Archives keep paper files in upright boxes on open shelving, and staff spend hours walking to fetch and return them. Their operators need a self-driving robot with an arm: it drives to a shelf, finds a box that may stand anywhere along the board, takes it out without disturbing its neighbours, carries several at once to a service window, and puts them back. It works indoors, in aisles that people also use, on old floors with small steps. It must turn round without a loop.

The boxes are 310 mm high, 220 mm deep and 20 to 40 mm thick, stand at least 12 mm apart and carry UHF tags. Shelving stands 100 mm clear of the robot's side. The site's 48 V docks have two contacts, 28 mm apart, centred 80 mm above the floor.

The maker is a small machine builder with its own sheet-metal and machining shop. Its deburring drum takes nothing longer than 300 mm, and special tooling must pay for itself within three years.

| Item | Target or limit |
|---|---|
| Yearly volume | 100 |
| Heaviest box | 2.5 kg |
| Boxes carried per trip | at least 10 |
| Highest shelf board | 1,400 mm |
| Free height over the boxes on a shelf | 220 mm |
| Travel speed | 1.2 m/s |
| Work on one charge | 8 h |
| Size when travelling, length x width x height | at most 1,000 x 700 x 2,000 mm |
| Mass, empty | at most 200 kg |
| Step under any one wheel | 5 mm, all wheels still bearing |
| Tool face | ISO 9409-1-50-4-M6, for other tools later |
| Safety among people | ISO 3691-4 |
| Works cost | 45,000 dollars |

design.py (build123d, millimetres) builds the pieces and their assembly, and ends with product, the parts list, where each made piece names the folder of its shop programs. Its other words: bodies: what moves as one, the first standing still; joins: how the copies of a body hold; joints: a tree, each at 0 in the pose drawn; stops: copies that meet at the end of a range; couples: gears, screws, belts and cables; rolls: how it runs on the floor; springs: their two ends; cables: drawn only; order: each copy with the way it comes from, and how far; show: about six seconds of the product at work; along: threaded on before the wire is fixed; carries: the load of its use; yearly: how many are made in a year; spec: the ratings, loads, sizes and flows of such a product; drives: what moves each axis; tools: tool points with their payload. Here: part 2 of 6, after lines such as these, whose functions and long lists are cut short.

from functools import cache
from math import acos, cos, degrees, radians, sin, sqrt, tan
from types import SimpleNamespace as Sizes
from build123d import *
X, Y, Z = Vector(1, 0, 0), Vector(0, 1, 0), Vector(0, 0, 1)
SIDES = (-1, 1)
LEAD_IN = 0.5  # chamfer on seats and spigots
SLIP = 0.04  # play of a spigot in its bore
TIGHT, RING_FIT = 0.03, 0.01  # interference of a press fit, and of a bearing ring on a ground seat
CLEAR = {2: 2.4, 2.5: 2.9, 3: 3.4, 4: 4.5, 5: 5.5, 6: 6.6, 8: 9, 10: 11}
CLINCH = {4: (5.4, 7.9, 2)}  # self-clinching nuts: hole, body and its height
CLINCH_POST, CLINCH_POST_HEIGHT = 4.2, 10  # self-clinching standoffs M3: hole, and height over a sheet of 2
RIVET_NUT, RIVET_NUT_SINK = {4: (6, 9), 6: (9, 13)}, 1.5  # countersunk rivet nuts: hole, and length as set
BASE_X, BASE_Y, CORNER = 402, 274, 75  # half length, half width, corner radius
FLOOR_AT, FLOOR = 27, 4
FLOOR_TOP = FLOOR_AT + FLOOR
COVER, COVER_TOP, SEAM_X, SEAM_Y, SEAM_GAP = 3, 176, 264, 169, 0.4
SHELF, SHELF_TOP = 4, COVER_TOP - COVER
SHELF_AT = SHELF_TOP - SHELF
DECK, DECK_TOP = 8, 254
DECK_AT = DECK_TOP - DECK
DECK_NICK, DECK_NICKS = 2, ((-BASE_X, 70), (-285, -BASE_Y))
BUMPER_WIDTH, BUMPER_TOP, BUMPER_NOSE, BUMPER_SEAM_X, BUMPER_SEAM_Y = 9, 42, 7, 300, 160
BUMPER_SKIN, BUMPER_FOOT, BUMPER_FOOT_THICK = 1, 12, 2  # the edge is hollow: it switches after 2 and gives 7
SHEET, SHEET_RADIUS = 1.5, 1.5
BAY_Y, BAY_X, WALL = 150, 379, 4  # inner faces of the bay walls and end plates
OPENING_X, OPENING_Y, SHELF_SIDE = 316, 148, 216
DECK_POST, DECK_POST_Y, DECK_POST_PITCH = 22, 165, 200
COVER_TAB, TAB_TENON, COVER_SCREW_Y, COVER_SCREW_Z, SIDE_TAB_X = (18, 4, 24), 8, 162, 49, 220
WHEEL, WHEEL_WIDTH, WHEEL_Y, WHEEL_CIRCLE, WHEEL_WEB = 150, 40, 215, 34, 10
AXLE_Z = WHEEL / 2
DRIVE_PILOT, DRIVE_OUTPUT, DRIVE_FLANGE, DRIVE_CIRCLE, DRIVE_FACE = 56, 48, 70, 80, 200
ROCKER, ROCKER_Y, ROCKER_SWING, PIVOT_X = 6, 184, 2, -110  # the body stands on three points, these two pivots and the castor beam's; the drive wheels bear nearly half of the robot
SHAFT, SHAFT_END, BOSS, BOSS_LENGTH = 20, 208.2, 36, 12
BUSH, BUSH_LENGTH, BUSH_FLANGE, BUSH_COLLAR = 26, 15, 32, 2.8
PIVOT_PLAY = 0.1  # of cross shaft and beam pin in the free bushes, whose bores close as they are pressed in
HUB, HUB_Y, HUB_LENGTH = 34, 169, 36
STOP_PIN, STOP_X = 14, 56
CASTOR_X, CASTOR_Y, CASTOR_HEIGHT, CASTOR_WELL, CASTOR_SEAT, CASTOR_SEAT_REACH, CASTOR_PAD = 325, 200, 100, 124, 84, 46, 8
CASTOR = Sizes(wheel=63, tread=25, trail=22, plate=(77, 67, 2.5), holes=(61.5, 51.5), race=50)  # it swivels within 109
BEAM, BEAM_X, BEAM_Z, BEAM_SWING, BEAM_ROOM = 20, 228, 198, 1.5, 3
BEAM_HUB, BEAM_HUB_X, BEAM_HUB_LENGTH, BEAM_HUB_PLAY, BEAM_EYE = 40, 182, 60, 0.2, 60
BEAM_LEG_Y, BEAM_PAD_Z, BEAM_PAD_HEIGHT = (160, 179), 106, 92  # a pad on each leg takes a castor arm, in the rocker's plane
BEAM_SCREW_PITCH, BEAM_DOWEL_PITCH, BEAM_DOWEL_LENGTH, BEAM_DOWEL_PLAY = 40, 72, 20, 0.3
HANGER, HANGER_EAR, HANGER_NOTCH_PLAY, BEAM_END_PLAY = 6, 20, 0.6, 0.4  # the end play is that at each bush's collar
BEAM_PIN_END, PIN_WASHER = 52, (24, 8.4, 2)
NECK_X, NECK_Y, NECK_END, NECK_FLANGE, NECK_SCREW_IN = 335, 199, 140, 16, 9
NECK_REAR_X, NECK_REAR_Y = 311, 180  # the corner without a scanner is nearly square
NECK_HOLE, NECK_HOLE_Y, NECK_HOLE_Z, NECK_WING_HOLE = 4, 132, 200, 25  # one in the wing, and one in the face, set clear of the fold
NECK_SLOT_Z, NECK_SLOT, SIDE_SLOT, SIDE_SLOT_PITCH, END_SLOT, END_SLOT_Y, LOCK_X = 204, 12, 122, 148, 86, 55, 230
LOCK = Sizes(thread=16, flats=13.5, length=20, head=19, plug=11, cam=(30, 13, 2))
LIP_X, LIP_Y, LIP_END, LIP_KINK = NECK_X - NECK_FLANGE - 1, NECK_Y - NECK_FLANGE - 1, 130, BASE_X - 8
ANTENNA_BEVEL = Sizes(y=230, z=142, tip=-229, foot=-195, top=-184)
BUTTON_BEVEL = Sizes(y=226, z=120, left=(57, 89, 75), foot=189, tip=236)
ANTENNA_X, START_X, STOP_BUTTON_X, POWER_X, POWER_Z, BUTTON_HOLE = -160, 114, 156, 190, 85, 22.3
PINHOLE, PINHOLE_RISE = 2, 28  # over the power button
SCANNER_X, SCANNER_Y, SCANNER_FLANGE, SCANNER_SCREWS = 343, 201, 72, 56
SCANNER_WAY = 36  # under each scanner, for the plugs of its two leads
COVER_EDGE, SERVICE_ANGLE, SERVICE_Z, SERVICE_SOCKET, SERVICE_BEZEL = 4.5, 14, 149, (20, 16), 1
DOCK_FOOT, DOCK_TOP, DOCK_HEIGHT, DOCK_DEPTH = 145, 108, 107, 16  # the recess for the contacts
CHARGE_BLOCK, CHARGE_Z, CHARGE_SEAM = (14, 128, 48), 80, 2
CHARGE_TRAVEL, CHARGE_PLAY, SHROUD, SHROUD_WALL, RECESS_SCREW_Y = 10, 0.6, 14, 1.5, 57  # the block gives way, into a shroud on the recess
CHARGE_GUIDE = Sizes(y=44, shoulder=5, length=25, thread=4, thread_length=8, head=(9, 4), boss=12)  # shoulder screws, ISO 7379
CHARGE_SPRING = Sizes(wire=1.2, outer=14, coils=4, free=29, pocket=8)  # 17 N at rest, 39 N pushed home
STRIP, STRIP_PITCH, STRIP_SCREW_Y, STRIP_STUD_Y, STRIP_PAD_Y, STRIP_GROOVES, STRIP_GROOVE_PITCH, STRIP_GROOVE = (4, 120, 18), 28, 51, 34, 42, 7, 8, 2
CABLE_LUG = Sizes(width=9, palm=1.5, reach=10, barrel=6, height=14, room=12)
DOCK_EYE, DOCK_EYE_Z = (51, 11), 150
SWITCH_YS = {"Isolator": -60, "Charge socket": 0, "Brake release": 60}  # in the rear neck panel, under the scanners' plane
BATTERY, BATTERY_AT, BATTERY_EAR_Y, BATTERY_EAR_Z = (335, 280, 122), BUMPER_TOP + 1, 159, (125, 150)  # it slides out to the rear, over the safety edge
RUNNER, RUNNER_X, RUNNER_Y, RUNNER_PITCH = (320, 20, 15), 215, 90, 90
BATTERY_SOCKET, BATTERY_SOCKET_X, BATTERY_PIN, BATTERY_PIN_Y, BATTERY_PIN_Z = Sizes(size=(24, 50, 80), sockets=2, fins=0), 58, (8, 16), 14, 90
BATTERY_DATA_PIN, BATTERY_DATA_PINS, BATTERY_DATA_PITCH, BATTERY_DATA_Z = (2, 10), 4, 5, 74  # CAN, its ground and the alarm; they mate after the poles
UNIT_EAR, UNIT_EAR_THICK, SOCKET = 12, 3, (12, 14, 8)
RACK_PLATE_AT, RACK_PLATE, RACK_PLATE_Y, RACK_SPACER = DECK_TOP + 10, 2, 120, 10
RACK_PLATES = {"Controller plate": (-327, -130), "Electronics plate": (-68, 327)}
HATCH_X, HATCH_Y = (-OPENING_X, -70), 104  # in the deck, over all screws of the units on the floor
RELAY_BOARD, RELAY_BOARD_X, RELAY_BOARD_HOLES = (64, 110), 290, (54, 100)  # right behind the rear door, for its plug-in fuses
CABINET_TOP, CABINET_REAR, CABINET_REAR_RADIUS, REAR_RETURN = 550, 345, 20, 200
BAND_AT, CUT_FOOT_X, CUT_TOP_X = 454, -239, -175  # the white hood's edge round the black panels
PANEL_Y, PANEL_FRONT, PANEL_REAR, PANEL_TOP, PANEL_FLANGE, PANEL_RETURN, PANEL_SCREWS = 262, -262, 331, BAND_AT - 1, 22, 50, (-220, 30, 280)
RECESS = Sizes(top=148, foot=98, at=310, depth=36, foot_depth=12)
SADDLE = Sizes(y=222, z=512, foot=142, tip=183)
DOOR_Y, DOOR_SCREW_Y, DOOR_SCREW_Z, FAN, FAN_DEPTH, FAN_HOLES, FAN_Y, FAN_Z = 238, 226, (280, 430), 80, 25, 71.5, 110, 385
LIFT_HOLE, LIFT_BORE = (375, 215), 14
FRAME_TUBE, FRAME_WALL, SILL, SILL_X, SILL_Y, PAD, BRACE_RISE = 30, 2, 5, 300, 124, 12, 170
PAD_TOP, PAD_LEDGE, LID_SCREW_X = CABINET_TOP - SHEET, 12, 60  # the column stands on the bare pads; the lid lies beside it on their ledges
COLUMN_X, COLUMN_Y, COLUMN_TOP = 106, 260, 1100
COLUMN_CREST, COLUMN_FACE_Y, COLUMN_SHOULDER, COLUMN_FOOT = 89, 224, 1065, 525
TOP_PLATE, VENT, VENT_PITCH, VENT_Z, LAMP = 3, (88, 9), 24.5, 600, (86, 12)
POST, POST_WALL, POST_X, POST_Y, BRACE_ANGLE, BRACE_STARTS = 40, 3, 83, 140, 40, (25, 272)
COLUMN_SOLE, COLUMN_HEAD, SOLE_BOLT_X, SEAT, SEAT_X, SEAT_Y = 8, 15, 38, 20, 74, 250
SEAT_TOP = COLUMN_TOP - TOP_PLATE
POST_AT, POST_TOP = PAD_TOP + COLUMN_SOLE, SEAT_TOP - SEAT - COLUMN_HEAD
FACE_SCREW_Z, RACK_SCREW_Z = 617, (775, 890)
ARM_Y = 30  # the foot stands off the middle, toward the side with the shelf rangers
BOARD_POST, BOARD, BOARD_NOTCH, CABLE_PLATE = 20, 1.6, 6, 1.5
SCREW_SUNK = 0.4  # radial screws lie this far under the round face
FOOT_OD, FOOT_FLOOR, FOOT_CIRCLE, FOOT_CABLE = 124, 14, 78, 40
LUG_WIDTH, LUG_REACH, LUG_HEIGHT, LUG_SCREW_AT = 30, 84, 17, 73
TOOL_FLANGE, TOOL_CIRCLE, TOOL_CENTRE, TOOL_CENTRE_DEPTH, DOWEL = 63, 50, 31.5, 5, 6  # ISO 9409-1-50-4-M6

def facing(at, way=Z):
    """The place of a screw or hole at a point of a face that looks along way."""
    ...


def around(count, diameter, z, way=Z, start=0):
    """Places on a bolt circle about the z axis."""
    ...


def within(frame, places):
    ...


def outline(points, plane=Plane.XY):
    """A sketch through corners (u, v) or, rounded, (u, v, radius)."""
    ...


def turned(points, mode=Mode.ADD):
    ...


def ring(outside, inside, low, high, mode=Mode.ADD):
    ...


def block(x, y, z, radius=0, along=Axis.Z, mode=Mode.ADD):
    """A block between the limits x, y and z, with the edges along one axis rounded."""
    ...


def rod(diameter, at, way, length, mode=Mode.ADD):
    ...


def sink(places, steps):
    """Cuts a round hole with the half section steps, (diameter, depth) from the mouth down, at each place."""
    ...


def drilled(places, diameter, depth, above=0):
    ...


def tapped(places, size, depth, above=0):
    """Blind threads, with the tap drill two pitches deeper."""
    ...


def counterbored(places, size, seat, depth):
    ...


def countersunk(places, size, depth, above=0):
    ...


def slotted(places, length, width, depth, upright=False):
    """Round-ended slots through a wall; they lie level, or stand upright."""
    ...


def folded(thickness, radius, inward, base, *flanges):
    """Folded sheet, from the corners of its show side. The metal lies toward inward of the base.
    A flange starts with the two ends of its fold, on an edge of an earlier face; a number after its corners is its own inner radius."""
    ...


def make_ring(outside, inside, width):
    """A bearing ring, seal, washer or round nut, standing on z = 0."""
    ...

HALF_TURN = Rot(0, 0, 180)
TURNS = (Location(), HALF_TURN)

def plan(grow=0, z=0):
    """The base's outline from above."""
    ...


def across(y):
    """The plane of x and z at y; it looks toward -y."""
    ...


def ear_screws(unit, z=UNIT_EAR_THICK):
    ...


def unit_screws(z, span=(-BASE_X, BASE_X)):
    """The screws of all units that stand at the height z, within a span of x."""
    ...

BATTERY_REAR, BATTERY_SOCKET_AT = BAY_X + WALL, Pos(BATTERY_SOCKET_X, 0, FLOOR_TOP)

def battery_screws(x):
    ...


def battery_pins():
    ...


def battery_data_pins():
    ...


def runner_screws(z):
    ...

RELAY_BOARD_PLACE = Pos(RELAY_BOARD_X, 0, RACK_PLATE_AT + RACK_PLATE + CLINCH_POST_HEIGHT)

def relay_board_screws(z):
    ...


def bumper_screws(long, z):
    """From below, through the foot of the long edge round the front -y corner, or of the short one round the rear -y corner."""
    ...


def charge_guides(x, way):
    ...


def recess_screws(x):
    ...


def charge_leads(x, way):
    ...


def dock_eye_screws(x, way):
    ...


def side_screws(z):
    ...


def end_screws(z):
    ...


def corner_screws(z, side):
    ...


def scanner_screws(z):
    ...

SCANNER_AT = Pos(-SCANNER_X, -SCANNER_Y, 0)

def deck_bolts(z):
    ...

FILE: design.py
def make_rear_kerb():
    """Backs the safety edge under the battery's door, and leans on that door's tabs"""
    with BuildPart() as kerb:
        block((BASE_X - COVER, BASE_X), (SEAM_GAP - SEAM_Y, SEAM_Y - SEAM_GAP), (FLOOR_TOP, BUMPER_TOP))
    return kerb.part


def castor_screws(z):
    return [facing((s * CASTOR.holes[0] / 2, t * CASTOR.holes[1] / 2, z), -Z) for s in SIDES for t in SIDES]


def make_castor_seat():
    """Its long side points outward, on the rockers and on the castor arms."""
    with BuildPart() as seat:
        block((-CASTOR_SEAT / 2, CASTOR_SEAT / 2), (-CASTOR_SEAT_REACH, CASTOR_SEAT - CASTOR_SEAT_REACH), (0, CASTOR_PAD), 3)
        drilled(castor_screws(0), 8, CASTOR_PAD)
    return seat.part


def drive_screws(z, way=Z):
    return around(4, DRIVE_CIRCLE, z, way, 45)


def make_rocker():
    seat_end, seat_top, low, tail = CASTOR_SEAT / 2 - CASTOR_X, CASTOR_HEIGHT + CASTOR_PAD, AXLE_Z - 37, STOP_X + 16
    with BuildPart() as rocker:
        extrude(outline([(tail, low + 20, 8), (tail - 20, low, 8), (PIVOT_X - 10, low, 30), (seat_end + 28, CASTOR_HEIGHT, 10), (seat_end, CASTOR_HEIGHT), (seat_end, seat_top), (-CASTOR_X - 30, seat_top),
                         (-CASTOR_X - 30, seat_top + 8), (seat_end + 20, seat_top + 30, 30), (-60, AXLE_Z + 42, 30), (tail - 20, AXLE_Z + 42, 8), (tail, AXLE_Z + 22, 8)], Plane.XZ), ROCKER / 2, both=True)
        face = facing((0, ROCKER / 2, AXLE_Z), Y)
        drilled([face], DRIVE_PILOT + 0.3, ROCKER)
        drilled(within(face, drive_screws(0)), CLEAR[6], ROCKER)
        drilled([Pos(PIVOT_X, 0, 0) * face], HUB + 0.3, ROCKER)
        drilled([Pos(STOP_X, 0, 0) * face], STOP_PIN + 0.3, ROCKER)
    return rocker.part


def make_rocker_hub(outside=HUB, length=HUB_LENGTH):
    with BuildPart() as hub:
        turned([(BUSH, 0, LEAD_IN), (outside, 0, LEAD_IN), (outside, length, LEAD_IN), (BUSH, length, LEAD_IN)])
    return hub.part


def make_beam_hub():
    return make_rocker_hub(BEAM_HUB, BEAM_HUB_LENGTH)


def make_bush():
    with BuildPart() as bush:
        turned([(SHAFT, -BUSH_COLLAR), (BUSH_FLANGE, -BUSH_COLLAR), (BUSH_FLANGE, 0), (BUSH + 2 * TIGHT, 0), (BUSH + 2 * TIGHT, BUSH_LENGTH - BUSH_COLLAR, 0.4), (SHAFT, BUSH_LENGTH - BUSH_COLLAR)])
    return bush.part


def make_stop_pin():
    with BuildPart() as pin:
        turned([(0, 0), (STOP_PIN, 0, LEAD_IN), (STOP_PIN, ROCKER_Y + ROCKER - BAY_Y, LEAD_IN), (0, ROCKER_Y + ROCKER - BAY_Y)])
    return pin.part


def make_shaft_boss():
    with BuildPart() as boss:
        turned([(SHAFT + 0.2, 0), (BOSS, 0), (BOSS, BOSS_LENGTH, LEAD_IN), (SHAFT + 0.2, BOSS_LENGTH, LEAD_IN)])
        drilled([facing((-BOSS / 2, 0, BOSS_LENGTH / 2), -X)], 5, (BOSS - SHAFT) / 2 + 1)
    return boss.part


def make_cross_shaft(end=SHAFT_END):
    with BuildPart() as shaft:
        turned([(0, -end), (SHAFT - PIVOT_PLAY, -end, 1), (SHAFT - PIVOT_PLAY, end, 1), (0, end)])
        tapped([facing((0, 0, s * end), s * Z) for s in SIDES], 8, 16)
    return shaft.part


def make_beam_pin():
    return make_cross_shaft(BEAM_PIN_END)


def make_beam_hanger():
    """Bridges the battery: it stands on both bay walls, and its ears are welded to their inner faces. Its crown keeps the cables off the beam."""
    mouth, ear, wall, low = BATTERY[1] / 2 + BEAM_ROOM, BAY_Y - 0.2, BAY_Y + WALL, SHELF_AT - HANGER_EAR
    half = [(mouth, BATTERY_AT + BATTERY[2] + BEAM_ROOM, 3), (mouth, low), (ear, low, 2), (ear, SHELF_AT), (wall, SHELF_AT), (wall, BEAM_Z, 8), (BOSS / 2, BEAM_Z + BEAM_EYE / 2 + 2, 30)]
    with BuildPart() as hanger:
        extrude(outline(half + [(-p[0], *p[1:]) for p in half[::-1]], Plane.YZ), HANGER / 2, both=True)
        drilled([facing((HANGER / 2, 0, BEAM_Z), X)], SHAFT + 1, HANGER)
    return hanger.part


BEAM_EYE_AT = facing((BEAM_X + BEAM / 2, 0, BEAM_Z), X)
BEAM_TOOLING_HOLES = [facing((BEAM_X + BEAM / 2, s * (BEAM_LEG_Y[0] + ROCKER_Y) / 2, BEAM_PAD_Z), X) for s in SIDES]


def pad_holes(y, pitch, sides=SIDES):
    """A pair of screws or dowels in each pad of the castor beam."""
    return [facing((BEAM_X, s * y, BEAM_PAD_Z + t * pitch / 2), s * Y) for s in sides for t in SIDES]


def beam_blank(allowance=0):
    """As cut, with stock on its pads and in its eye. At each end of the swing its underside lands on a bay wall."""
    (inner, outer), pad, eye, swing = BEAM_LEG_Y, ROCKER_Y + allowance, BEAM_EYE / 2, radians(BEAM_SWING)
    under = BEAM_Z + (BAY_Y + WALL) * sin(swing) - (BEAM_Z - SHELF_AT) * cos(swing)
    foot, pad_top = BEAM_PAD_Z - BEAM_PAD_HEIGHT / 2, BEAM_PAD_Z + BEAM_PAD_HEIGHT / 2
    half = [(eye / 2, BEAM_Z - eye, 30), (BEAM_EYE, under, 30), (inner, under, 5), (inner, foot, 3), (pad, foot), (pad, pad_top - allowance), (outer, pad_top + ROCKER_Y - outer, 10),
            (outer, BEAM_Z - 2, 24), (BEAM_EYE, BEAM_Z + 10, 30), (eye / 2, BEAM_Z + eye, 30)]
    with BuildPart() as blank:
        extrude(outline(half + [(-p[0], *p[1:]) for p in half[::-1]], Plane.YZ.offset(BEAM_X)), BEAM / 2, both=True)
        drilled([BEAM_EYE_AT], BEAM_HUB / 2, BEAM)
    return blank.part


def make_castor_beam():
    with BuildPart() as beam:
        add(beam_blank())
        drilled([BEAM_EYE_AT], BEAM_HUB + BEAM_HUB_PLAY, BEAM)
        drilled(BEAM_TOOLING_HOLES, CLEAR[6], BEAM)
        drilled(pad_holes(ROCKER_Y, BEAM_SCREW_PITCH), 10, ROCKER_Y - BEAM_LEG_Y[0])
        drilled(pad_holes(ROCKER_Y, BEAM_DOWEL_PITCH), DOWEL - 0.02, ROCKER_Y - BEAM_LEG_Y[0])
    return beam.part


def make_castor_arm():
    """Reaches back from the beam's pad, over its castor seat."""
    front, back, low, high = BEAM_X - 16, BEAM_X + 16, BEAM_PAD_Z - BEAM_PAD_HEIGHT / 2, BEAM_PAD_Z + BEAM_PAD_HEIGHT / 2
    seat_end, seat_top, nose = CASTOR_X - CASTOR_SEAT / 2, CASTOR_HEIGHT + CASTOR_PAD, CASTOR_X + 30
    with BuildPart() as arm:
        extrude(outline([(front, low, 8), (back, low, 8), (seat_end - 12, CASTOR_HEIGHT, 10), (seat_end, CASTOR_HEIGHT), (seat_end, seat_top), (nose, seat_top), (nose, seat_top + 8),
                         (back, high, 30), (front, high, 8)], Plane.XZ), ROCKER / 2, both=True)
        drilled(pad_holes(ROCKER / 2, BEAM_SCREW_PITCH, [1]), CLEAR[10], ROCKER)
        drilled(pad_holes(ROCKER / 2, BEAM_DOWEL_PITCH, [1]), DOWEL + BEAM_DOWEL_PLAY, ROCKER)
    return arm.part


def make_drive_case():
    """Servo motor with brake and encoder on a planetary gear; z = 0 is the face that bears on the rocker."""
    with BuildPart() as case:
        block((-DRIVE_FLANGE / 2, DRIVE_FLANGE / 2), (-DRIVE_FLANGE / 2, DRIVE_FLANGE / 2), (-10, 0), 6)
        ring(64, 0, -62, 0)
        block((-30, 30), (-30, 30), (8 - ROCKER_Y, -62), 7)
        ring(DRIVE_PILOT, 0, 0, ROCKER + 2)
        drilled([Pos(0, 0, ROCKER + 2)], DRIVE_OUTPUT + 0.1, 24)
        drilled(drive_screws(0), 6, 10)
    return case.part


def wheel_screws(z):
    return around(6, WHEEL_CIRCLE, z)


def make_drive_output():
    face = DRIVE_FACE - ROCKER_Y
    with BuildPart() as output:
        turned([(0, ROCKER - 21.9), (DRIVE_OUTPUT, ROCKER - 21.9), (DRIVE_OUTPUT, face, LEAD_IN), (20, face), (20, face + 4, LEAD_IN), (0, face + 4)])
        drilled(wheel_screws(face), 6, 12)
    return output.part


def make_wheel():
    inner, face = WHEEL_Y - WHEEL_WIDTH / 2 - ROCKER_Y, DRIVE_FACE - ROCKER_Y
    outer, rim = inner + WHEEL_WIDTH, WHEEL - 44
    with BuildPart() as wheel:
        turned([(20 + SLIP, face), (rim, face), (rim, inner), (WHEEL, inner, 3), (WHEEL, outer, 3), (rim, outer), (rim, face + WHEEL_WEB), (20 + SLIP, face + WHEEL_WEB)])
        drilled(wheel_screws(face + WHEEL_WEB), CLEAR[6], WHEEL_WEB)
    return wheel.part


def make_castor_plate():
    length, width, thick = CASTOR.plate
    with BuildPart() as plate:
        block((-length / 2, length / 2), (-width / 2, width / 2), (-thick, 0), 6)
        ring(CASTOR.race, 0, -7, 0)
        turned([(0, -7), (14, -7), (14, -12), (22, -12), (22, -14), (0, -14)])
        drilled(castor_screws(-thick), CLEAR[8], thick)
    return plate.part


CASTOR_AXLE = Vector(-CASTOR.trail, 0, CASTOR.wheel / 2 - CASTOR_HEIGHT)


def make_castor_fork():
    with BuildPart() as fork:
        ring(CASTOR.race, 14.1, -11.9, -7.1)
        for y in (-16, 18.5):
            extrude(outline([(-16, -11), (16, -11), (CASTOR_AXLE.X + 8, CASTOR_AXLE.Z - 9, 6), (CASTOR_AXLE.X - 13, CASTOR_AXLE.Z - 9, 6)], across(y)), 2.5)
        rod(8, CASTOR_AXLE - 19 * Y, Y, 38)
    return fork.part


def make_castor_wheel():
    with BuildPart() as wheel:
        half = [(8.1, 15.9), (18, 15.9), (18, 6), (54, 6), (54, CASTOR.tread / 2), (CASTOR.wheel, CASTOR.tread / 2, 2)]
        turned(half + [(p[0], -p[1], *p[2:]) for p in half[::-1]])
    return wheel.part


def make_bumper(long):
    """A hollow rubber nose, which leans on the floor's edge, the covers, the dock's sill and the rear kerb, on a foot that is screwed under the floor."""
    foot_at = FLOOR_AT - BUMPER_FOOT_THICK
    with BuildPart() as bumper:
        for skin, mode in ((0, Mode.ADD), (BUMPER_SKIN, Mode.SUBTRACT)):
            with BuildPart(mode=mode) as nose:
                extrude(plan(BUMPER_WIDTH - skin, FLOOR_AT + skin), BUMPER_TOP - FLOOR_AT - 2 * skin)
                fillet(nose.edges().filter_by(Plane.XY), BUMPER_NOSE - skin)
                extrude(plan(skin, FLOOR_AT), BUMPER_TOP, mode=Mode.SUBTRACT)
        extrude(plan(BUMPER_SKIN, foot_at), BUMPER_FOOT_THICK)
        extrude(plan(-BUMPER_FOOT, foot_at), BUMPER_FOOT_THICK, mode=Mode.SUBTRACT)
        far = BASE_X + 20
        seam_x, seam_y = BUMPER_SEAM_X - SEAM_GAP * (1 if long else -1), BUMPER_SEAM_Y - SEAM_GAP * (1 if long else -1)
        block((-far, seam_x) if long else (seam_x, far), (-far, seam_y if long else -seam_y), (0, COVER_TOP), mode=Mode.INTERSECT)
        drilled(bumper_screws(long, foot_at), CLEAR[4], BUMPER_FOOT_THICK)
    return bumper.part


def cover_screws(x):
    return [facing((x, s * COVER_SCREW_Y, COVER_SCREW_Z), -X) for s in SIDES]


def dock_outline(x, grow=0):
    return outline([(-DOCK_FOOT - grow, FLOOR_TOP), (DOCK_FOOT + grow, FLOOR_TOP), (DOCK_TOP + grow, DOCK_HEIGHT + grow, 14 + grow), (-DOCK_TOP - grow, DOCK_HEIGHT + grow, 14 + grow)], Plane.YZ.offset(x))


def make_end_cover(front):
    """Drawn at the front. The rear one is the battery's door: without its two screws it slides out from under the neck, over the safety edge"""
    y, lip, low = SEAM_Y - SEAM_GAP, LIP_END - SEAM_GAP, FLOOR_TOP if front else BUMPER_TOP + 0.5
    with BuildPart() as cover:
        add(folded(COVER, COVER, X, [(-BASE_X, -y, low), (-BASE_X, y, low), (-BASE_X, y, COVER_TOP), (-BASE_X, -y, COVER_TOP)],
                   [(x, v, COVER_TOP) for x, v in ((-BASE_X, -y), (-BASE_X, y), (-LIP_KINK, y), (-LIP_X, lip), (-LIP_X, -lip), (-LIP_KINK, -y))]))
        drilled(cover_screws(-BASE_X), CLEAR[4], COVER)
        if front:
            drilled(end_screws(COVER_TOP), CLEAR[4], COVER)
            extrude(dock_outline(-BASE_X), COVER, mode=Mode.SUBTRACT)
            slotted([facing((-BASE_X, 0, DOCK_EYE_Z), -X)], *DOCK_EYE, COVER)
        else:
            for at in (p.position for p in end_screws(COVER_TOP)):  # open notches round the neck panel's spacers
                block((at.X - 6, 0), (at.Y - 6, at.Y + 6), (SHELF_TOP, COVER_TOP), 4, mode=Mode.SUBTRACT)
    return cover.part


DOCK_BACK = DOCK_DEPTH - BASE_X
CHARGE_BACK = DOCK_BACK - CHARGE_TRAVEL
CHARGE_FACE = CHARGE_BACK - CHARGE_BLOCK[0]
CHARGE_SPRING.fitted = CHARGE_SPRING.pocket - CHARGE_BACK - BAY_X - WALL
STRIP_PLACES = [Location(Plane((CHARGE_FACE, 0, CHARGE_Z + s * STRIP_PITCH / 2), x_dir=s * Y, z_dir=-X)) for s in SIDES]
STRIP_GROOVE_XS = [-STRIP_PAD_Y, *[(k - (STRIP_GROOVES - 1) / 2) * STRIP_GROOVE_PITCH for k in range(STRIP_GROOVES)], STRIP_PAD_Y]


def charge_outline(x, grow=0, mode=Mode.ADD):
    """The block's section between the limits x."""
    y, z = CHARGE_BLOCK[1] / 2 + grow, CHARGE_BLOCK[2] / 2 + grow
    block(x, (-y, y), (CHARGE_Z - z, CHARGE_Z + z), 3 + grow, Axis.X, mode)


def spring_seat(x, way):
    return [facing((x, 0, CHARGE_Z), way)]

def make_dock_recess():
    back, guide_end = -BAY_X - WALL, CHARGE_BACK + CHARGE_GUIDE.length
    with BuildPart() as recess:
        extrude(dock_outline(COVER - BASE_X, 2), back + BASE_X - COVER)
        extrude(dock_outline(-BASE_X), DOCK_DEPTH, mode=Mode.SUBTRACT)
        with BuildPart():  # the sill backs the safety edge, against the end plate
            extrude(dock_outline(COVER - BASE_X), DOCK_DEPTH - COVER)
            extrude(dock_outline(-BASE_X, -SEAM_GAP), COVER)
            split(bisect_by=Plane.XY.offset(BUMPER_TOP), keep=Keep.BOTTOM)
        charge_outline((DOCK_BACK - SHROUD, DOCK_BACK), CHARGE_PLAY + SHROUD_WALL)
        charge_outline((DOCK_BACK - SHROUD, DOCK_BACK), CHARGE_PLAY, Mode.SUBTRACT)
        for place in charge_guides(back, X):
            rod(CHARGE_GUIDE.boss, place.position, X, guide_end - back)
        drilled(charge_guides(guide_end, X), CHARGE_GUIDE.shoulder + 0.3, guide_end - DOCK_BACK)
        drilled(charge_leads(back, X), 14, COVER)
        drilled(spring_seat(back, X), CHARGE_SPRING.outer + 1, COVER)
        countersunk(recess_screws(DOCK_BACK), 3, COVER)
        drilled(bumper_screws(True, FLOOR_TOP), 6, 1.5)  # clear of these screws' tips
    return recess.part


def strip_screws(z):
    return [Pos(x, 0, z) for x in (-STRIP_SCREW_Y, -STRIP_STUD_Y, STRIP_SCREW_Y)]


def strip_stud(z):
    """The fourth screw, whose nut clamps the cable lug on the strip's back."""
    return [Pos(STRIP_STUD_Y, 0, z)]


def lug_room(at):
    with BuildSketch(Plane(at)) as room:
        with Locations((STRIP_STUD_Y - CABLE_LUG.reach / 2, 0)):
            RectangleRounded(CABLE_LUG.reach + CABLE_LUG.room, CABLE_LUG.room, 3.5)
    return room.sketch


def make_charge_block():
    thick, width, _ = CHARGE_BLOCK
    with BuildPart() as insulator:
        charge_outline((CHARGE_FACE, CHARGE_BACK))
        block((CHARGE_FACE, CHARGE_FACE + 1), (-width, width), (CHARGE_Z - CHARGE_SEAM / 2, CHARGE_Z + CHARGE_SEAM / 2), mode=Mode.SUBTRACT)  # parts the two poles
        for at in STRIP_PLACES:
            extrude(lug_room(at), -thick, mode=Mode.SUBTRACT)
            drilled(within(at, strip_screws(0)), 4, thick)
        tapped(charge_guides(CHARGE_BACK, X), CHARGE_GUIDE.thread, CHARGE_GUIDE.thread_length + 1.2)
        drilled(spring_seat(CHARGE_BACK, X), CHARGE_SPRING.outer + 1, CHARGE_SPRING.pocket)
    return insulator.part


def make_strip():
    thick, length, width = STRIP
    with BuildPart() as strip:
        block((-length / 2, length / 2), (-width / 2, width / 2), (0, thick), 2)
        with Locations([(x, 0, thick) for x in STRIP_GROOVE_XS]):  # wiping grooves, and those that part off the end pads
            Box(STRIP_GROOVE, width, 2, mode=Mode.SUBTRACT)
        countersunk(strip_screws(thick) + strip_stud(thick), 4, thick)
    return strip.part


def make_cable_lug():
    """Its palm lies under z = 0, round the stud."""
    lug = CABLE_LUG
    with BuildPart() as part:
        block((-lug.reach - lug.width / 2, lug.width / 2), (-lug.width / 2, lug.width / 2), (-lug.palm, 0), 4)
        rod(lug.barrel, (-lug.reach, 0, 0), -Z, lug.height)
        drilled([Pos()], 4.3, lug.palm)
    return part.part


def make_guide_screw():
    guide, (head, high) = CHARGE_GUIDE, CHARGE_GUIDE.head
    with BuildPart() as screw:
        turned([(0, -guide.thread_length), (guide.thread, -guide.thread_length, LEAD_IN), (guide.thread, 0), (guide.shoulder, 0), (guide.shoulder, guide.length),
                (head, guide.length), (head, guide.length + high, LEAD_IN), (0, guide.length + high)])
        with BuildSketch(Plane.XY.offset(guide.length + high)):
            RegularPolygon(1.5, 6, major_radius=False)
        extrude(amount=-2.5, mode=Mode.SUBTRACT)
    return screw.part


def make_charge_spring():
    return make_ring(CHARGE_SPRING.outer, CHARGE_SPRING.outer - 2 * CHARGE_SPRING.wire, CHARGE_SPRING.fitted)


def make_dock_eye():
    with BuildPart() as eye:
        block((COVER + 0.5 - BASE_X, -BAY_X - WALL), (-45, 45), (DOCK_EYE_Z - 11, DOCK_EYE_Z + 11), 5, Axis.X)
        drilled(dock_eye_screws(-BAY_X - WALL, X), 4, 8)
        drilled([facing((COVER + 0.5 - BASE_X, y, DOCK_EYE_Z), -X) for y in (-18, 0, 18)], 7, 1)
    return eye.part


def facet(*corners):
    """The plane through three points of the -y side cover, looking outward."""
    a, b, c = map(Vector, corners)
    normal = (b - a).cross(c - a)
    return Plane(a, z_dir=normal if normal.Z > 0 else -normal)


def bevel_place(bevel, x):
    """The middle of a bevel at x."""
    normal = Vector(0, bevel.z - COVER_TOP, BASE_Y - bevel.y)
    return Location(Plane((x, -(BASE_Y + bevel.y) / 2, (COVER_TOP + bevel.z) / 2), x_dir=X, z_dir=normal))


def side_body(inset, past):
    """The -y side of the base with its two faceted recesses, inset by a wall, and run on past its ends."""
    one, two, y, z = ANTENNA_BEVEL, BUTTON_BEVEL, -BASE_Y, COVER_TOP
    recesses = [(START_X, Plane(bevel_place(one, 0)), facet((one.tip, y, z), (one.foot, y, one.z), (one.top, -one.y, z))),
                (SEAM_X, Plane(bevel_place(two, 0)), facet((two.left[0], y, one.z), (two.left[1], y, two.z), (two.left[2], -two.y, z)), facet((two.foot, y, two.z), (two.tip, y, z), (two.foot, -two.y, z)))]
    with BuildPart() as side:
        block((SEAM_GAP - SEAM_X - past, SEAM_X - SEAM_GAP + past), (y + inset, past - LIP_Y), (FLOOR_TOP - past, z - inset))
        for end, *planes in recesses:
            with BuildPart(mode=Mode.SUBTRACT):
                block((-SEAM_X, end), (y - 5, -LIP_Y), (FLOOR_TOP, z + 5))
                for plane in planes:
                    split(bisect_by=plane.offset(-inset), keep=Keep.TOP)
    return side.part


POWER_PLACE = facing((POWER_X, -BASE_Y, POWER_Z), -Y)
PINHOLE_PLACE = Pos(0, 0, PINHOLE_RISE) * POWER_PLACE


def make_side_cover():
    with BuildPart() as cover:
        add(side_body(COVER_EDGE, 8))
        offset(amount=COVER_EDGE)
        block((SEAM_GAP - SEAM_X, SEAM_X - SEAM_GAP), (-BASE_Y - 1, -LIP_Y), (FLOOR_TOP, COVER_TOP + 1), mode=Mode.INTERSECT)
        add(side_body(COVER, 1), mode=Mode.SUBTRACT)
        drilled([bevel_place(BUTTON_BEVEL, START_X), bevel_place(BUTTON_BEVEL, STOP_BUTTON_X), POWER_PLACE], BUTTON_HOLE, COVER)
        drilled([PINHOLE_PLACE], PINHOLE, COVER)
        drilled([bevel_place(ANTENNA_BEVEL, ANTENNA_X)], 12.3, COVER)
        drilled(side_screws(COVER_TOP), CLEAR[4], COVER)
    return cover.part


SERVICE_PLACE = Pos(CORNER - BASE_X, CORNER - BASE_Y, SERVICE_Z) * Rot(0, 0, SERVICE_ANGLE) * Location(Plane((-CORNER, 0, 0), x_dir=Y, z_dir=-X))


def make_corner_cover(scanner):
    """Drawn at the front: with the scanner at -y, without it at +y."""
    side = -1 if scanner else 1
    share = [(-SEAM_X - SEAM_GAP, BASE_Y), (-BASE_X, BASE_Y), (-BASE_X, SEAM_Y + SEAM_GAP), (-LIP_KINK, SEAM_Y + SEAM_GAP), (-LIP_X, LIP_END + SEAM_GAP), (-SEAM_X - SEAM_GAP, OPENING_Y + 4)]
    with BuildPart() as cover:
        extrude(plan(0, FLOOR_TOP), COVER_TOP - FLOOR_TOP)
        fillet(cover.edges().group_by(Axis.Z)[-1], COVER_EDGE)
        with BuildPart(mode=Mode.SUBTRACT) as hollow:
            extrude(plan(-COVER, FLOOR_TOP), SHELF_TOP - FLOOR_TOP)
            fillet(hollow.edges().group_by(Axis.Z)[-1], COVER / 3)
        extrude(outline([(x, side * y) for x, y in share]), COVER_TOP, mode=Mode.INTERSECT)
        drilled(corner_screws(COVER_TOP, side), CLEAR[4], COVER)
        if scanner:
            drilled(within(SCANNER_AT, scanner_screws(COVER_TOP)), CLEAR[4], COVER)
            drilled([SCANNER_AT * Pos(0, 0, COVER_TOP)], SCANNER_WAY - 6, COVER)
            with Locations(SERVICE_PLACE):
                Box(*SERVICE_SOCKET, 4 * COVER, mode=Mode.SUBTRACT)
    return cover.part


def make_service_socket():
    width, height = SERVICE_SOCKET
    with BuildPart() as socket:
        block((-width / 2, width / 2), (-height / 2, height / 2), (-14, 0))
        block((-width / 2 - SERVICE_BEZEL, width / 2 + SERVICE_BEZEL), (-height / 2 - SERVICE_BEZEL, height / 2 + SERVICE_BEZEL), (0, 1))
        block((-6, 6), (-4, 4), (-10, 1), mode=Mode.SUBTRACT)
    return socket.part


def make_scanner():
    """It stands flat on the cover: a short key takes out its four screws, and it slides out of the gap on its leads."""
    half, top = SCANNER_FLANGE / 2, DECK_AT - COVER_TOP - 2
    with BuildPart() as scanner:
        block((-half, half), (-half, half), (0, 3), 8)
        turned([(0, 3), (50, 3), (50, 39), (64, 39), (64, top, 2), (0, top)])
        drilled(scanner_screws(3), CLEAR[4], 3)
    return scanner.part


def make_panel_part(kind):
    """Buttons, key switches and the capped socket: the collar seats on z = 0, the thread and the contacts lie behind it."""
    front = {"stop": [(50, 0), (50, 1.5), (29.5, 1.5), (29.5, 11), (24, 11), (24, 1.5), (0, 1.5)],
             "start": [(28, 0), (28, 8, 1), (23, 8), (23, 11, 1), (0, 11)],
             "power": [(36, 0), (36, 1), (33, 2.5), (27, 2.5), (27, 1), (25, 1), (25, 2), (0, 2)],
             "key": [(30, 0), (30, 4, 1), (22, 4), (22, 8, 1), (0, 8)],
             "socket": [(30, 0), (30, 2), (26, 2), (26, 8, 1), (0, 8)]}[kind]
    thread, depth = 22, 28 if kind == "power" else 47
    with BuildPart() as part:
        turned([(0, -depth), (thread - 1, -depth), (thread - 1, -14), (thread, -14), (thread, 0), *front])
        if kind == "power":
            drilled(around(4, 16, front[-1][1], Z, 45), 4, 0.8)  # dimples
    return part.part


def lock_section(play, plane):
    """Round, with two flats against turning."""
    with BuildSketch(plane) as section:
        Circle((LOCK.thread + play) / 2)
        Rectangle(2 * LOCK.thread, LOCK.flats + play, mode=Mode.INTERSECT)
    return section.sketch


def make_panel_lock():
    with BuildPart() as barrel:
        extrude(lock_section(0, Plane.XY), -LOCK.length)
        turned([(0, 0), (LOCK.head, 0), (LOCK.head, 2, 0.8), (0, 2)])
        drilled([Pos(0, 0, 2)], LOCK.plug + 0.1, LOCK.length + 2)
    return barrel.part


def make_lock_plug():
    with BuildPart() as plug:
        ring(LOCK.plug, 0, -LOCK.length - 0.2, 2)
        block((-1.2, 1.2), (-3.4, 3.4), (-14, 2), mode=Mode.SUBTRACT)  # keyway
    return plug.part


def make_lock_cam():
    reach, width, thick = LOCK.cam
    with BuildPart() as cam:
        with BuildSketch(Plane.XY.offset(-LOCK.length - 0.2)):
            with Locations((reach / 2 - width / 4, 0)):
                RectangleRounded(reach + width / 2, width, 3)
        extrude(amount=-thick)
        rod(7, (0, 0, -LOCK.length - thick), -Z, 3.5)  # its screw
    return cam.part


def make_stop_head():
    with BuildPart() as head:
        turned([(0, 1.5), (23.9, 1.5), (23.9, 13), (35, 13), (38, 15), (38, 26, 3), (0, 28)])
    return head.part


def make_antenna():
    with BuildPart() as antenna:
        block((-23, 23), (-22, 22), (0, 14), 9)
        fillet(antenna.edges().group_by(Axis.Z)[-1], 4)
        rod(10, (20, 0, 7), X, 70)
        rod(12, (0, 0, 0), -Z, 12)
    return antenna.part


def neck_wall(a, b):
    return [(*a, COVER_TOP), (*a, DECK_AT - 0.3), (*b, DECK_AT - 0.3), (*b, COVER_TOP)]


def neck_locks():
    return [Location(Plane((s * LOCK_X, -NECK_Y, NECK_SLOT_Z), x_dir=s * X, z_dir=-Y)) for s in SIDES]


def make_neck_side(end):
    """Drawn at -y, from the front chamfer to x = end. Only its two locks hold it; behind it lie the screws of the covers."""
    reach, top = SEAM_X - 12, DECK_AT - 0.3
    with BuildPart() as panel:
        add(folded(SHEET, SHEET_RADIUS, Y, neck_wall((-SEAM_X + 1, -NECK_Y), (end - 1, -NECK_Y)),
                   [(-reach, -NECK_Y, top), (reach, -NECK_Y, top), (reach, NECK_FLANGE - NECK_Y, top), (-reach, NECK_FLANGE - NECK_Y, top)]))
        slotted([facing((k * SIDE_SLOT_PITCH, -NECK_Y, NECK_SLOT_Z), -Y) for k in (-1, 0, 1)], SIDE_SLOT, NECK_SLOT, SHEET)
        for place in neck_locks():
            extrude(lock_section(0.3, Plane(place)), -SHEET, mode=Mode.SUBTRACT)
    return panel.part


SWITCH_PLACES = {name: facing((NECK_X, y, NECK_SLOT_Z), X) for name, y in SWITCH_YS.items()}


def make_neck_end(front):
    """Drawn at the front."""
    near, tip, reach = (NECK_END, SEAM_X, LIP_END - 8) if front else (NECK_REAR_Y, NECK_REAR_X, LIP_END - 8)
    with BuildPart() as panel:
        add(folded(SHEET, SHEET_RADIUS, X, neck_wall((-NECK_X, -NECK_END), (-NECK_X, near)),
                   neck_wall((-NECK_X, -NECK_END), (-SEAM_X, -NECK_Y)), neck_wall((-NECK_X, near), (-tip, NECK_Y)),
                   [(-NECK_X, -reach, COVER_TOP), (-NECK_X, reach, COVER_TOP), (NECK_FLANGE - NECK_X, reach, COVER_TOP), (NECK_FLANGE - NECK_X, -reach, COVER_TOP)]))
        if front:
            slotted([facing((-NECK_X, s * END_SLOT_Y, NECK_SLOT_Z), -X) for s in SIDES], END_SLOT, NECK_SLOT, SHEET)
        else:
            drilled(within(HALF_TURN, SWITCH_PLACES.values()), BUTTON_HOLE, SHEET)
        wing = Vector(SEAM_X - NECK_X, NECK_Y - NECK_END).normalized()
        drilled([facing((-NECK_X, NECK_HOLE_Y, NECK_HOLE_Z), -X), facing(Vector(-SEAM_X, -NECK_Y, NECK_HOLE_Z) + wing * NECK_WING_HOLE, Z.cross(wing))], NECK_HOLE, SHEET)
        drilled(end_screws(COVER_TOP + SHEET), CLEAR[4], SHEET)
    return panel.part


def socket_pitch(unit):
    return min(SOCKET[1] + 4, unit.size[1] * getattr(unit, "rows", 1) / unit.sockets)


def socket_spots(unit):
    """The tops of a unit's sockets, in one or two rows along its -x edge."""
    (length, _, height), rows = unit.size, getattr(unit, "rows", 1)
    return [Vector(SOCKET[0] / 2 + 2 - length / 2 + row * (SOCKET[0] + 4), (k - (unit.sockets / rows - 1) / 2) * socket_pitch(unit), height + SOCKET[2])
            for row in range(rows) for k in range(unit.sockets // rows)]


def make_unit(unit):
    """A bought electric unit: a case on two ears, with its fins and keyed sockets."""
    length, width, height = unit.size
    socket = min(SOCKET[1], socket_pitch(unit) - 2)
    with BuildPart() as case:
        block((-length / 2, length / 2), (-width / 2, width / 2), (0, height), 2)
        block((-length / 2 + 2, length / 2 - 2), (-width / 2 - UNIT_EAR, width / 2 + UNIT_EAR), (0, UNIT_EAR_THICK), 3)
        for k in range(unit.fins):
            x = length / 2 - 6 - k * (length - SOCKET[0] - 12) / unit.fins
            block((x - 2, x + 2), (-width / 2, width / 2), (height - 6, height), mode=Mode.SUBTRACT)
        for spot in socket_spots(unit):
            block((spot.X - SOCKET[0] / 2, spot.X + SOCKET[0] / 2), (spot.Y - socket / 2, spot.Y + socket / 2), (height, spot.Z))
        drilled(ear_screws(unit), CLEAR[4], UNIT_EAR_THICK)
    return case.part


def make_battery():
    """A drawer: grooves for the runners, contacts in a niche of its front end, two ears and a handle at the rear."""
    length, width, height = BATTERY
    front, top, middle = BATTERY_REAR - length, BATTERY_AT + height, BATTERY_AT + height / 2
    with BuildPart() as battery:
        block((front, BATTERY_REAR), (-width / 2, width / 2), (BATTERY_AT, top), 3, Axis.X)
        block((BATTERY_REAR, BATTERY_REAR + UNIT_EAR_THICK), (-BATTERY_EAR_Y - 6, BATTERY_EAR_Y + 6), (BATTERY_EAR_Z[0] - 8, BATTERY_EAR_Z[1] + 8), 3, Axis.X)
        block((BATTERY_REAR, BATTERY_REAR + 14), (-60, 60), (middle - 20, middle), 2, Axis.Y)
        block((BATTERY_REAR, BATTERY_REAR + 12), (-55, 55), (middle - 20, middle - 3), mode=Mode.SUBTRACT)
        block((front, battery_pins()[0].position.X), (-42, 42), (BATTERY_AT, top), mode=Mode.SUBTRACT)
        for s in SIDES:
            block((front, BATTERY_REAR), (s * RUNNER_Y - RUNNER[1] / 2 - 0.5, s * RUNNER_Y + RUNNER[1] / 2 + 0.5), (BATTERY_AT, FLOOR_TOP + RUNNER[2]), mode=Mode.SUBTRACT)
        drilled(battery_pins(), BATTERY_PIN[0], BATTERY_PIN[1] + 2)
        drilled(battery_data_pins(), BATTERY_DATA_PIN[0], BATTERY_DATA_PIN[1] + 2)
        drilled(battery_screws(BATTERY_REAR + UNIT_EAR_THICK), CLEAR[4], UNIT_EAR_THICK)
    return battery.part


def make_battery_socket():
    with BuildPart() as socket:
        add(BATTERY_SOCKET_AT * make_unit(BATTERY_SOCKET))
        for place in battery_pins():
            rod(BATTERY_PIN[0], place.position, X, BATTERY_PIN[1])
        chamfer(socket.edges().group_by(Axis.X)[-1], 2)
        for place in battery_data_pins():
            rod(BATTERY_DATA_PIN[0], place.position, X, BATTERY_DATA_PIN[1])
    return socket.part


def make_runner():
    length, width, height = RUNNER
    with BuildPart() as runner:
        block((-length / 2, length / 2), (-width / 2, width / 2), (0, height))
        countersunk(runner_screws(height - SCREW_SUNK), 4, height, SCREW_SUNK)
    return runner.part


def make_relay_board():
    with BuildPart() as board:
        block((-RELAY_BOARD[0] / 2, RELAY_BOARD[0] / 2), (-RELAY_BOARD[1] / 2, RELAY_BOARD[1] / 2), (0, BOARD))
        drilled(relay_board_screws(BOARD), 3.2, BOARD)
    return board.part


def panel_screws(z, side):
    return [Pos(x, side * (PANEL_Y - PANEL_FLANGE + 8), z) for x in PANEL_SCREWS]


def rack_plate_screws(z, *names):
    """At the corners of the plates named, or of both."""
    return [Pos(x - t * 7, s * (RACK_PLATE_Y - 7), z) for name in names or RACK_PLATES for t, x in zip(SIDES, RACK_PLATES[name]) for s in SIDES]


def lift_holes(z):
    return [Pos(LIFT_HOLE[0], s * LIFT_HOLE[1], z) for s in SIDES]


def make_deck():
    with BuildPart() as deck:
        extrude(plan(0, DECK_AT), DECK)
        drilled(deck_bolts(DECK_TOP), CLEAR[8], DECK)
        block(HATCH_X, (-HATCH_Y, HATCH_Y), (DECK_AT, DECK_TOP), 6, mode=Mode.SUBTRACT)
        drilled(lift_holes(DECK_TOP), LIFT_BORE, DECK)
        drilled(panel_screws(DECK_TOP, 1) + panel_screws(DECK_TOP, -1), CLEAR[4], DECK)
        drilled(rack_plate_screws(DECK_TOP), 5, DECK)
        drilled([turn * Pos(*at, DECK_TOP) for turn in TURNS for at in DECK_NICKS], DECK_NICK, DECK)  # seams in the rim
    return deck.part


# ======================================================================================================================
# Cabinet, column and racks
# ======================================================================================================================

FRAME_AT, FRAME_TOP = DECK_TOP + SILL, PAD_TOP - PAD


def make_tube(size, wall, length, start=0, end=0):
    """Square tube along z from 0; its ends are mitred toward x by start and end."""
    with BuildPart() as tube:
        with BuildSketch(Plane.XY.offset(-size)):
            RectangleRounded(size, size, 1.5 * wall)
            RectangleRounded(size - 2 * wall, size - 2 * wall, 0.5 * wall, mode=Mode.SUBTRACT)
        extrude(amount=length + 2 * size)
        split(bisect_by=Plane((0, 0, 0), z_dir=(-tan(radians(start)), 0, 1)), keep=Keep.TOP)
        split(bisect_by=Plane((0, 0, length), z_dir=(-tan(radians(end)), 0, 1)), keep=Keep.BOTTOM)
    return tube.part


# size, wall, length and mitres of the sawn tubes
TUBES = {"Cabinet post": (FRAME_TUBE, FRAME_WALL, FRAME_TOP - FRAME_AT, 0, 0),
         "Cabinet rail": (FRAME_TUBE, FRAME_WALL, 2 * POST_Y - FRAME_TUBE, 0, 0),
         "Cabinet brace": (FRAME_TUBE, FRAME_WALL, BRACE_RISE * sqrt(2), 45, -45),
         "Column brace": (FRAME_TUBE, FRAME_WALL, (2 * POST_Y - POST) / cos(radians(BRACE_ANGLE)), BRACE_ANGLE, BRACE_ANGLE),
         "Column post": (POST, POST_WALL, POST_TOP - POST_AT, 0, 0)}


def make_sill():
    with BuildPart() as sill:
        block((-SILL_X, SILL_X), (SILL_Y, DECK_POST_Y + 15), (DECK_TOP, FRAME_AT), 3)
        drilled([p for p in deck_bolts(FRAME_AT) if p.position.Y > 0], CLEAR[8], SILL)
    return sill.part


def sole_bolts(z):
    return [Pos(s * SOLE_BOLT_X, 0, z) for s in SIDES]


SOLE_X, SOLE_Y = POST_X + POST / 2, POST / 2 + 8


def lid_screws(z):
    return [Pos(s * LID_SCREW_X, t * (SOLE_Y + PAD_LEDGE / 2), z) for s in SIDES for t in SIDES]


def make_cross_plate(thickness, half_length, hole, ledge=0):
    """Ties the ends of two posts: the cabinet's pads, the column's soles and heads."""
    with BuildPart() as plate:
        block((-half_length, half_length), (-SOLE_Y - ledge, SOLE_Y + ledge), (0, thickness), 3)
        drilled(sole_bolts(thickness), hole, thickness)
        if ledge:
            drilled(lid_screws(thickness), 4, thickness)
    return plate.part


CROSS_PLATES = {"Cabinet pad": (PAD, SOLE_X, 10, PAD_LEDGE), "Column sole": (COLUMN_SOLE, SOLE_X, CLEAR[10]), "Column head": (COLUMN_HEAD, POST_X + 10, 10)}
LID_SCREWS = [Pos(0, s * POST_Y, 0) * p for s in SIDES for p in lid_screws(CABINET_TOP)]


def make_rack_plate(name):
    top = RACK_PLATE_AT + RACK_PLATE
    with BuildPart() as plate:
        block(RACK_PLATES[name], (-RACK_PLATE_Y, RACK_PLATE_Y), (RACK_PLATE_AT, top), 4)
        drilled(unit_screws(top, RACK_PLATES[name]), CLINCH[4][0], RACK_PLATE)
        drilled(rack_plate_screws(top, name), CLEAR[5], RACK_PLATE)
        if name == "Electronics plate":
            drilled(within(RELAY_BOARD_PLACE, relay_board_screws(-CLINCH_POST_HEIGHT)), CLINCH_POST, RACK_PLATE)
    return plate.part


def door_screws(x, side):
    return [facing((x, side * DOOR_SCREW_Y, z), X) for z in DOOR_SCREW_Z]


def make_side_panel(side):
    """Screwed from under the deck; it slides out to the rear, below the hood's edge."""
    y, low, inner = side * PANEL_Y, DECK_TOP, side * (PANEL_Y - PANEL_FLANGE)
    with BuildPart() as panel:
        add(folded(SHEET, SHEET_RADIUS, -side * Y, [(PANEL_FRONT, y, low), (PANEL_REAR, y, low), (PANEL_REAR, y, PANEL_TOP), (PANEL_FRONT, y, PANEL_TOP)],
                   [(PANEL_REAR, y, low), (PANEL_REAR, y, PANEL_TOP), (PANEL_REAR, y - side * PANEL_RETURN, PANEL_TOP), (PANEL_REAR, y - side * PANEL_RETURN, low)],
                   *[[(PANEL_FRONT, y, z), (PANEL_REAR - 20, y, z), (PANEL_REAR - 20, inner, z), (PANEL_FRONT, inner, z)] for z in (low, PANEL_TOP)]))
        drilled(panel_screws(low + SHEET, side) + door_screws(PANEL_REAR, side), CLINCH[4][0], SHEET)
    return panel.part


FAN_PLACES = [Location(Plane((PANEL_REAR, s * FAN_Y, FAN_Z), x_dir=Y, z_dir=X)) for s in SIDES]


def fan_screws(z):
    return [Pos(s * FAN_HOLES / 2, s * FAN_HOLES / 2, z) for s in SIDES]


def make_rear_door():
    outside = PANEL_REAR + SHEET
    with BuildPart() as door:
        block((PANEL_REAR, outside), (-DOOR_Y, DOOR_Y), (DECK_TOP + 1, BAND_AT - 1), 4, Axis.X)
        drilled(door_screws(outside, 1) + door_screws(outside, -1), CLEAR[4], SHEET)
        for at in FAN_PLACES:
            drilled(within(at, fan_screws(SHEET)), CLEAR[4], SHEET)
            slotted([at * Pos(0, 10 * k, SHEET) for k in range(-3, 4)], FAN - 22, 6, SHEET)
        slotted([facing((outside, s * FAN_Y, DECK_TOP + z), X) for s in SIDES for z in (25, 40, 55)], 1.5 * FAN, 6, SHEET)  # air inlet
    return door.part


def make_fan():
    with BuildPart() as fan:
        block((-FAN / 2, FAN / 2), (-FAN / 2, FAN / 2), (-FAN_DEPTH, 0), 4)
        ring(FAN - 4, 32, -FAN_DEPTH, 0, Mode.SUBTRACT)
        with Locations((0, 0, -FAN_DEPTH / 2)), PolarLocations(FAN / 3, 7):
            Box(FAN / 3, 16, 1.2, rotation=(40, 0, 0))
        drilled(fan_screws(0), 4, 10)
    return fan.part


def make_hood():
    """The cabinet's white wall, in one strip from the rear round the front and back."""
    low, top = DECK_TOP, CABINET_TOP
    front = [(-BASE_Y, low), (BASE_Y, low), (BASE_Y, top), (RECESS.top, top), (RECESS.foot, RECESS.at), (-RECESS.foot, RECESS.at), (-RECESS.top, top), (-BASE_Y, top)]
    side = [(-BASE_X, top), (-BASE_X, low), (CUT_FOOT_X, low), (CUT_TOP_X, BAND_AT), (CABINET_REAR, BAND_AT), (CABINET_REAR, top),
            (SADDLE.tip, top), (SADDLE.foot, SADDLE.z), (-SADDLE.foot, SADDLE.z), (-SADDLE.tip, top)]
    rear = [(BASE_Y, BAND_AT), (BASE_Y, top), (REAR_RETURN, top), (REAR_RETURN, BAND_AT)]
    with BuildPart() as hood:
        add(folded(SHEET, CORNER - SHEET, X, [(-BASE_X, y, z) for y, z in front], *[[(x, s * BASE_Y, z) for x, z in side] for s in SIDES],
                   *[[(CABINET_REAR, s * y, z) for y, z in rear] + [CABINET_REAR_RADIUS - SHEET] for s in SIDES]))
    return hood.part


def make_hood_back():
    with BuildPart() as back:
        block((CABINET_REAR - SHEET, CABINET_REAR), (-REAR_RETURN, REAR_RETURN), (BAND_AT, CABINET_TOP))
    return back.part


def make_lid():
    x, y, rear, gap = BASE_X - SHEET, BASE_Y - SHEET, CABINET_REAR - SHEET, 1.2
    half = [(RECESS.depth + SHEET + 0.1 - BASE_X, RECESS.top + SHEET), (-x, RECESS.top + SHEET + 1), (-x, y, CORNER - SHEET + 0.1), (-SADDLE.tip - gap, y), (-SADDLE.foot - gap, SADDLE.y - gap),
            (SADDLE.foot + gap, SADDLE.y - gap), (SADDLE.tip + gap, y), (rear, y, CABINET_REAR_RADIUS - SHEET + 0.1)]
    with BuildPart() as lid:
        extrude(outline(half + [(p[0], -p[1], *p[2:]) for p in half[::-1]], Plane.XY.offset(PAD_TOP)), SHEET)
        drilled(LID_SCREWS, CLEAR[4], SHEET)
        for s in SIDES:  # the column's soles pass through
            block((-SOLE_X - 0.5, SOLE_X + 0.5), (s * POST_Y - SOLE_Y - 0.5, s * POST_Y + SOLE_Y + 0.5), (PAD_TOP, CABINET_TOP), 3, mode=Mode.SUBTRACT)
        block((-55, 55), (-90, 90), (PAD_TOP, CABINET_TOP), 20, mode=Mode.SUBTRACT)  # cables and air pass into the column
    return lid.part

def make_saddle():
    """The notch under the column's -y end."""
    y, top = SHEET - BASE_Y, CABINET_TOP
    low = SADDLE.z + SHEET * (top - SADDLE.z) / (BASE_Y - SADDLE.y)
    with BuildPart() as saddle:
        add(folded(SHEET, SHEET_RADIUS, (0, top - low, y + SADDLE.y), [(-SADDLE.foot, -SADDLE.y, top), (SADDLE.foot, -SADDLE.y, top), (SADDLE.foot, y, low), (-SADDLE.foot, y, low)],
                   *[[(s * SADDLE.foot, -SADDLE.y, top), (s * SADDLE.foot, y, low), (s * SADDLE.tip, y, top)] for s in SIDES]))
    return saddle.part


def make_front_recess():
    x, top = SHEET - BASE_X, CABINET_TOP
    high, low = Vector(RECESS.depth - BASE_X, RECESS.top, top), Vector(RECESS.foot_depth - BASE_X, RECESS.foot, RECESS.at)
    flip = lambda p, s: (p.X, s * p.Y, p.Z)
    with BuildPart() as recess:
        add(folded(SHEET, SHEET_RADIUS, (high.Z - low.Z, 0, low.X - high.X), [flip(high, 1), flip(high, -1), flip(low, -1), flip(low, 1)],
                   *[[flip(high, s), flip(low, s), (x, s * low.Y, low.Z), (x, s * high.Y, high.Z)] for s in SIDES],
                   [(low.X, 4 - low.Y, low.Z), (low.X, low.Y - 4, low.Z), (x, low.Y - 4, low.Z), (x, 4 - low.Y, low.Z)]))
    return recess.part


def face_screws(x, heights):
    return [facing((x, s * POST_Y, z), -X) for z in heights for s in SIDES]


POST_NUTS = {size: [facing((-POST / 2, 0, z - POST_AT), -X) for z in heights] for size, heights in ((4, [FACE_SCREW_Z]), (6, RACK_SCREW_Z))}


def make_column_post():
    with BuildPart() as post:
        add(make_tube(*TUBES["Column post"]))
        for size, (hole, _) in RIVET_NUT.items():
            sink(POST_NUTS[size], [(hole + 2 * RIVET_NUT_SINK, 0), (hole, RIVET_NUT_SINK), (hole, POST_WALL)])
    return post.part


def seat_bolts(z):
    return [Pos(0, s * POST_Y, 0) * p for s in SIDES for p in sole_bolts(z)]


def top_screws(z):
    return [Pos(s * (SEAT_X - 9), t * (SEAT_Y - 25), z) for s in SIDES for t in SIDES]


def lamp_screws(y):
    return [facing((s * (LAMP[0] / 2 + 7), y, SEAT_TOP - 7), -Y) for s in SIDES]


def make_arm_seat():
    foot = Pos(0, ARM_Y, 0)
    with BuildPart() as seat:
        block((-SEAT_X, SEAT_X), (-SEAT_Y, SEAT_Y), (SEAT_TOP - SEAT, SEAT_TOP), 6)
        counterbored(seat_bolts(SEAT_TOP), 10, 10.5, SEAT)
        drilled([foot * Pos(0, 0, SEAT_TOP)], FOOT_CABLE, SEAT)
        drilled(within(foot, foot_bolts(SEAT_TOP)), 8, SEAT)
        drilled(within(foot, foot_dowels(SEAT_TOP)), DOWEL - 0.02, SEAT)
        drilled([foot * Pos(0, -LUG_SCREW_AT, SEAT_TOP)], 6, SEAT)
        tapped(top_screws(SEAT_TOP), 3, 8)
        tapped([turn * p for turn in TURNS for p in lamp_screws(-SEAT_Y)], 3, 8)
    return seat.part


def make_lamp():
    length, height = LAMP
    with BuildPart() as lamp:
        extrude(outline([(0.2 - length / 2, COLUMN_TOP - height + 0.2, 4), (length / 2 - 0.2, COLUMN_TOP - height + 0.2, 4), (length / 2 - 0.2, COLUMN_TOP), (0.2 - length / 2, COLUMN_TOP)], across(-SEAT_Y)), COLUMN_Y - SEAT_Y + 0.5)
        block((-length, length), (SHEET - COLUMN_Y, -SEAT_Y), (SEAT_TOP - 0.2, COLUMN_TOP), mode=Mode.SUBTRACT)
        block((-length / 2 - 12, length / 2 + 12), (-SEAT_Y - 3, -SEAT_Y), (SEAT_TOP - 12, SEAT_TOP - 2))
        drilled(lamp_screws(-SEAT_Y - 3), CLEAR[3], 3)
    return lamp.part


def make_column_face():
    """Drawn at the front."""
    x, y, low, crest = -COLUMN_X, COLUMN_FACE_Y, CABINET_TOP + 0.3, COLUMN_Y - 0.3
    with BuildPart() as face:
        add(folded(SHEET, 12, X, [(x, -y, low), (x, y, low), (x, y, COLUMN_SHOULDER), (x, -y, COLUMN_SHOULDER)],
                   [(x, -y, COLUMN_SHOULDER), (x, y, COLUMN_SHOULDER), (-COLUMN_CREST, crest, COLUMN_TOP), (-COLUMN_CREST, -crest, COLUMN_TOP)]))
        drilled(face_screws(x, [FACE_SCREW_Z]), CLEAR[4], SHEET)
        drilled(face_screws(x, RACK_SCREW_Z), CLEAR[6], SHEET)
    return face.part
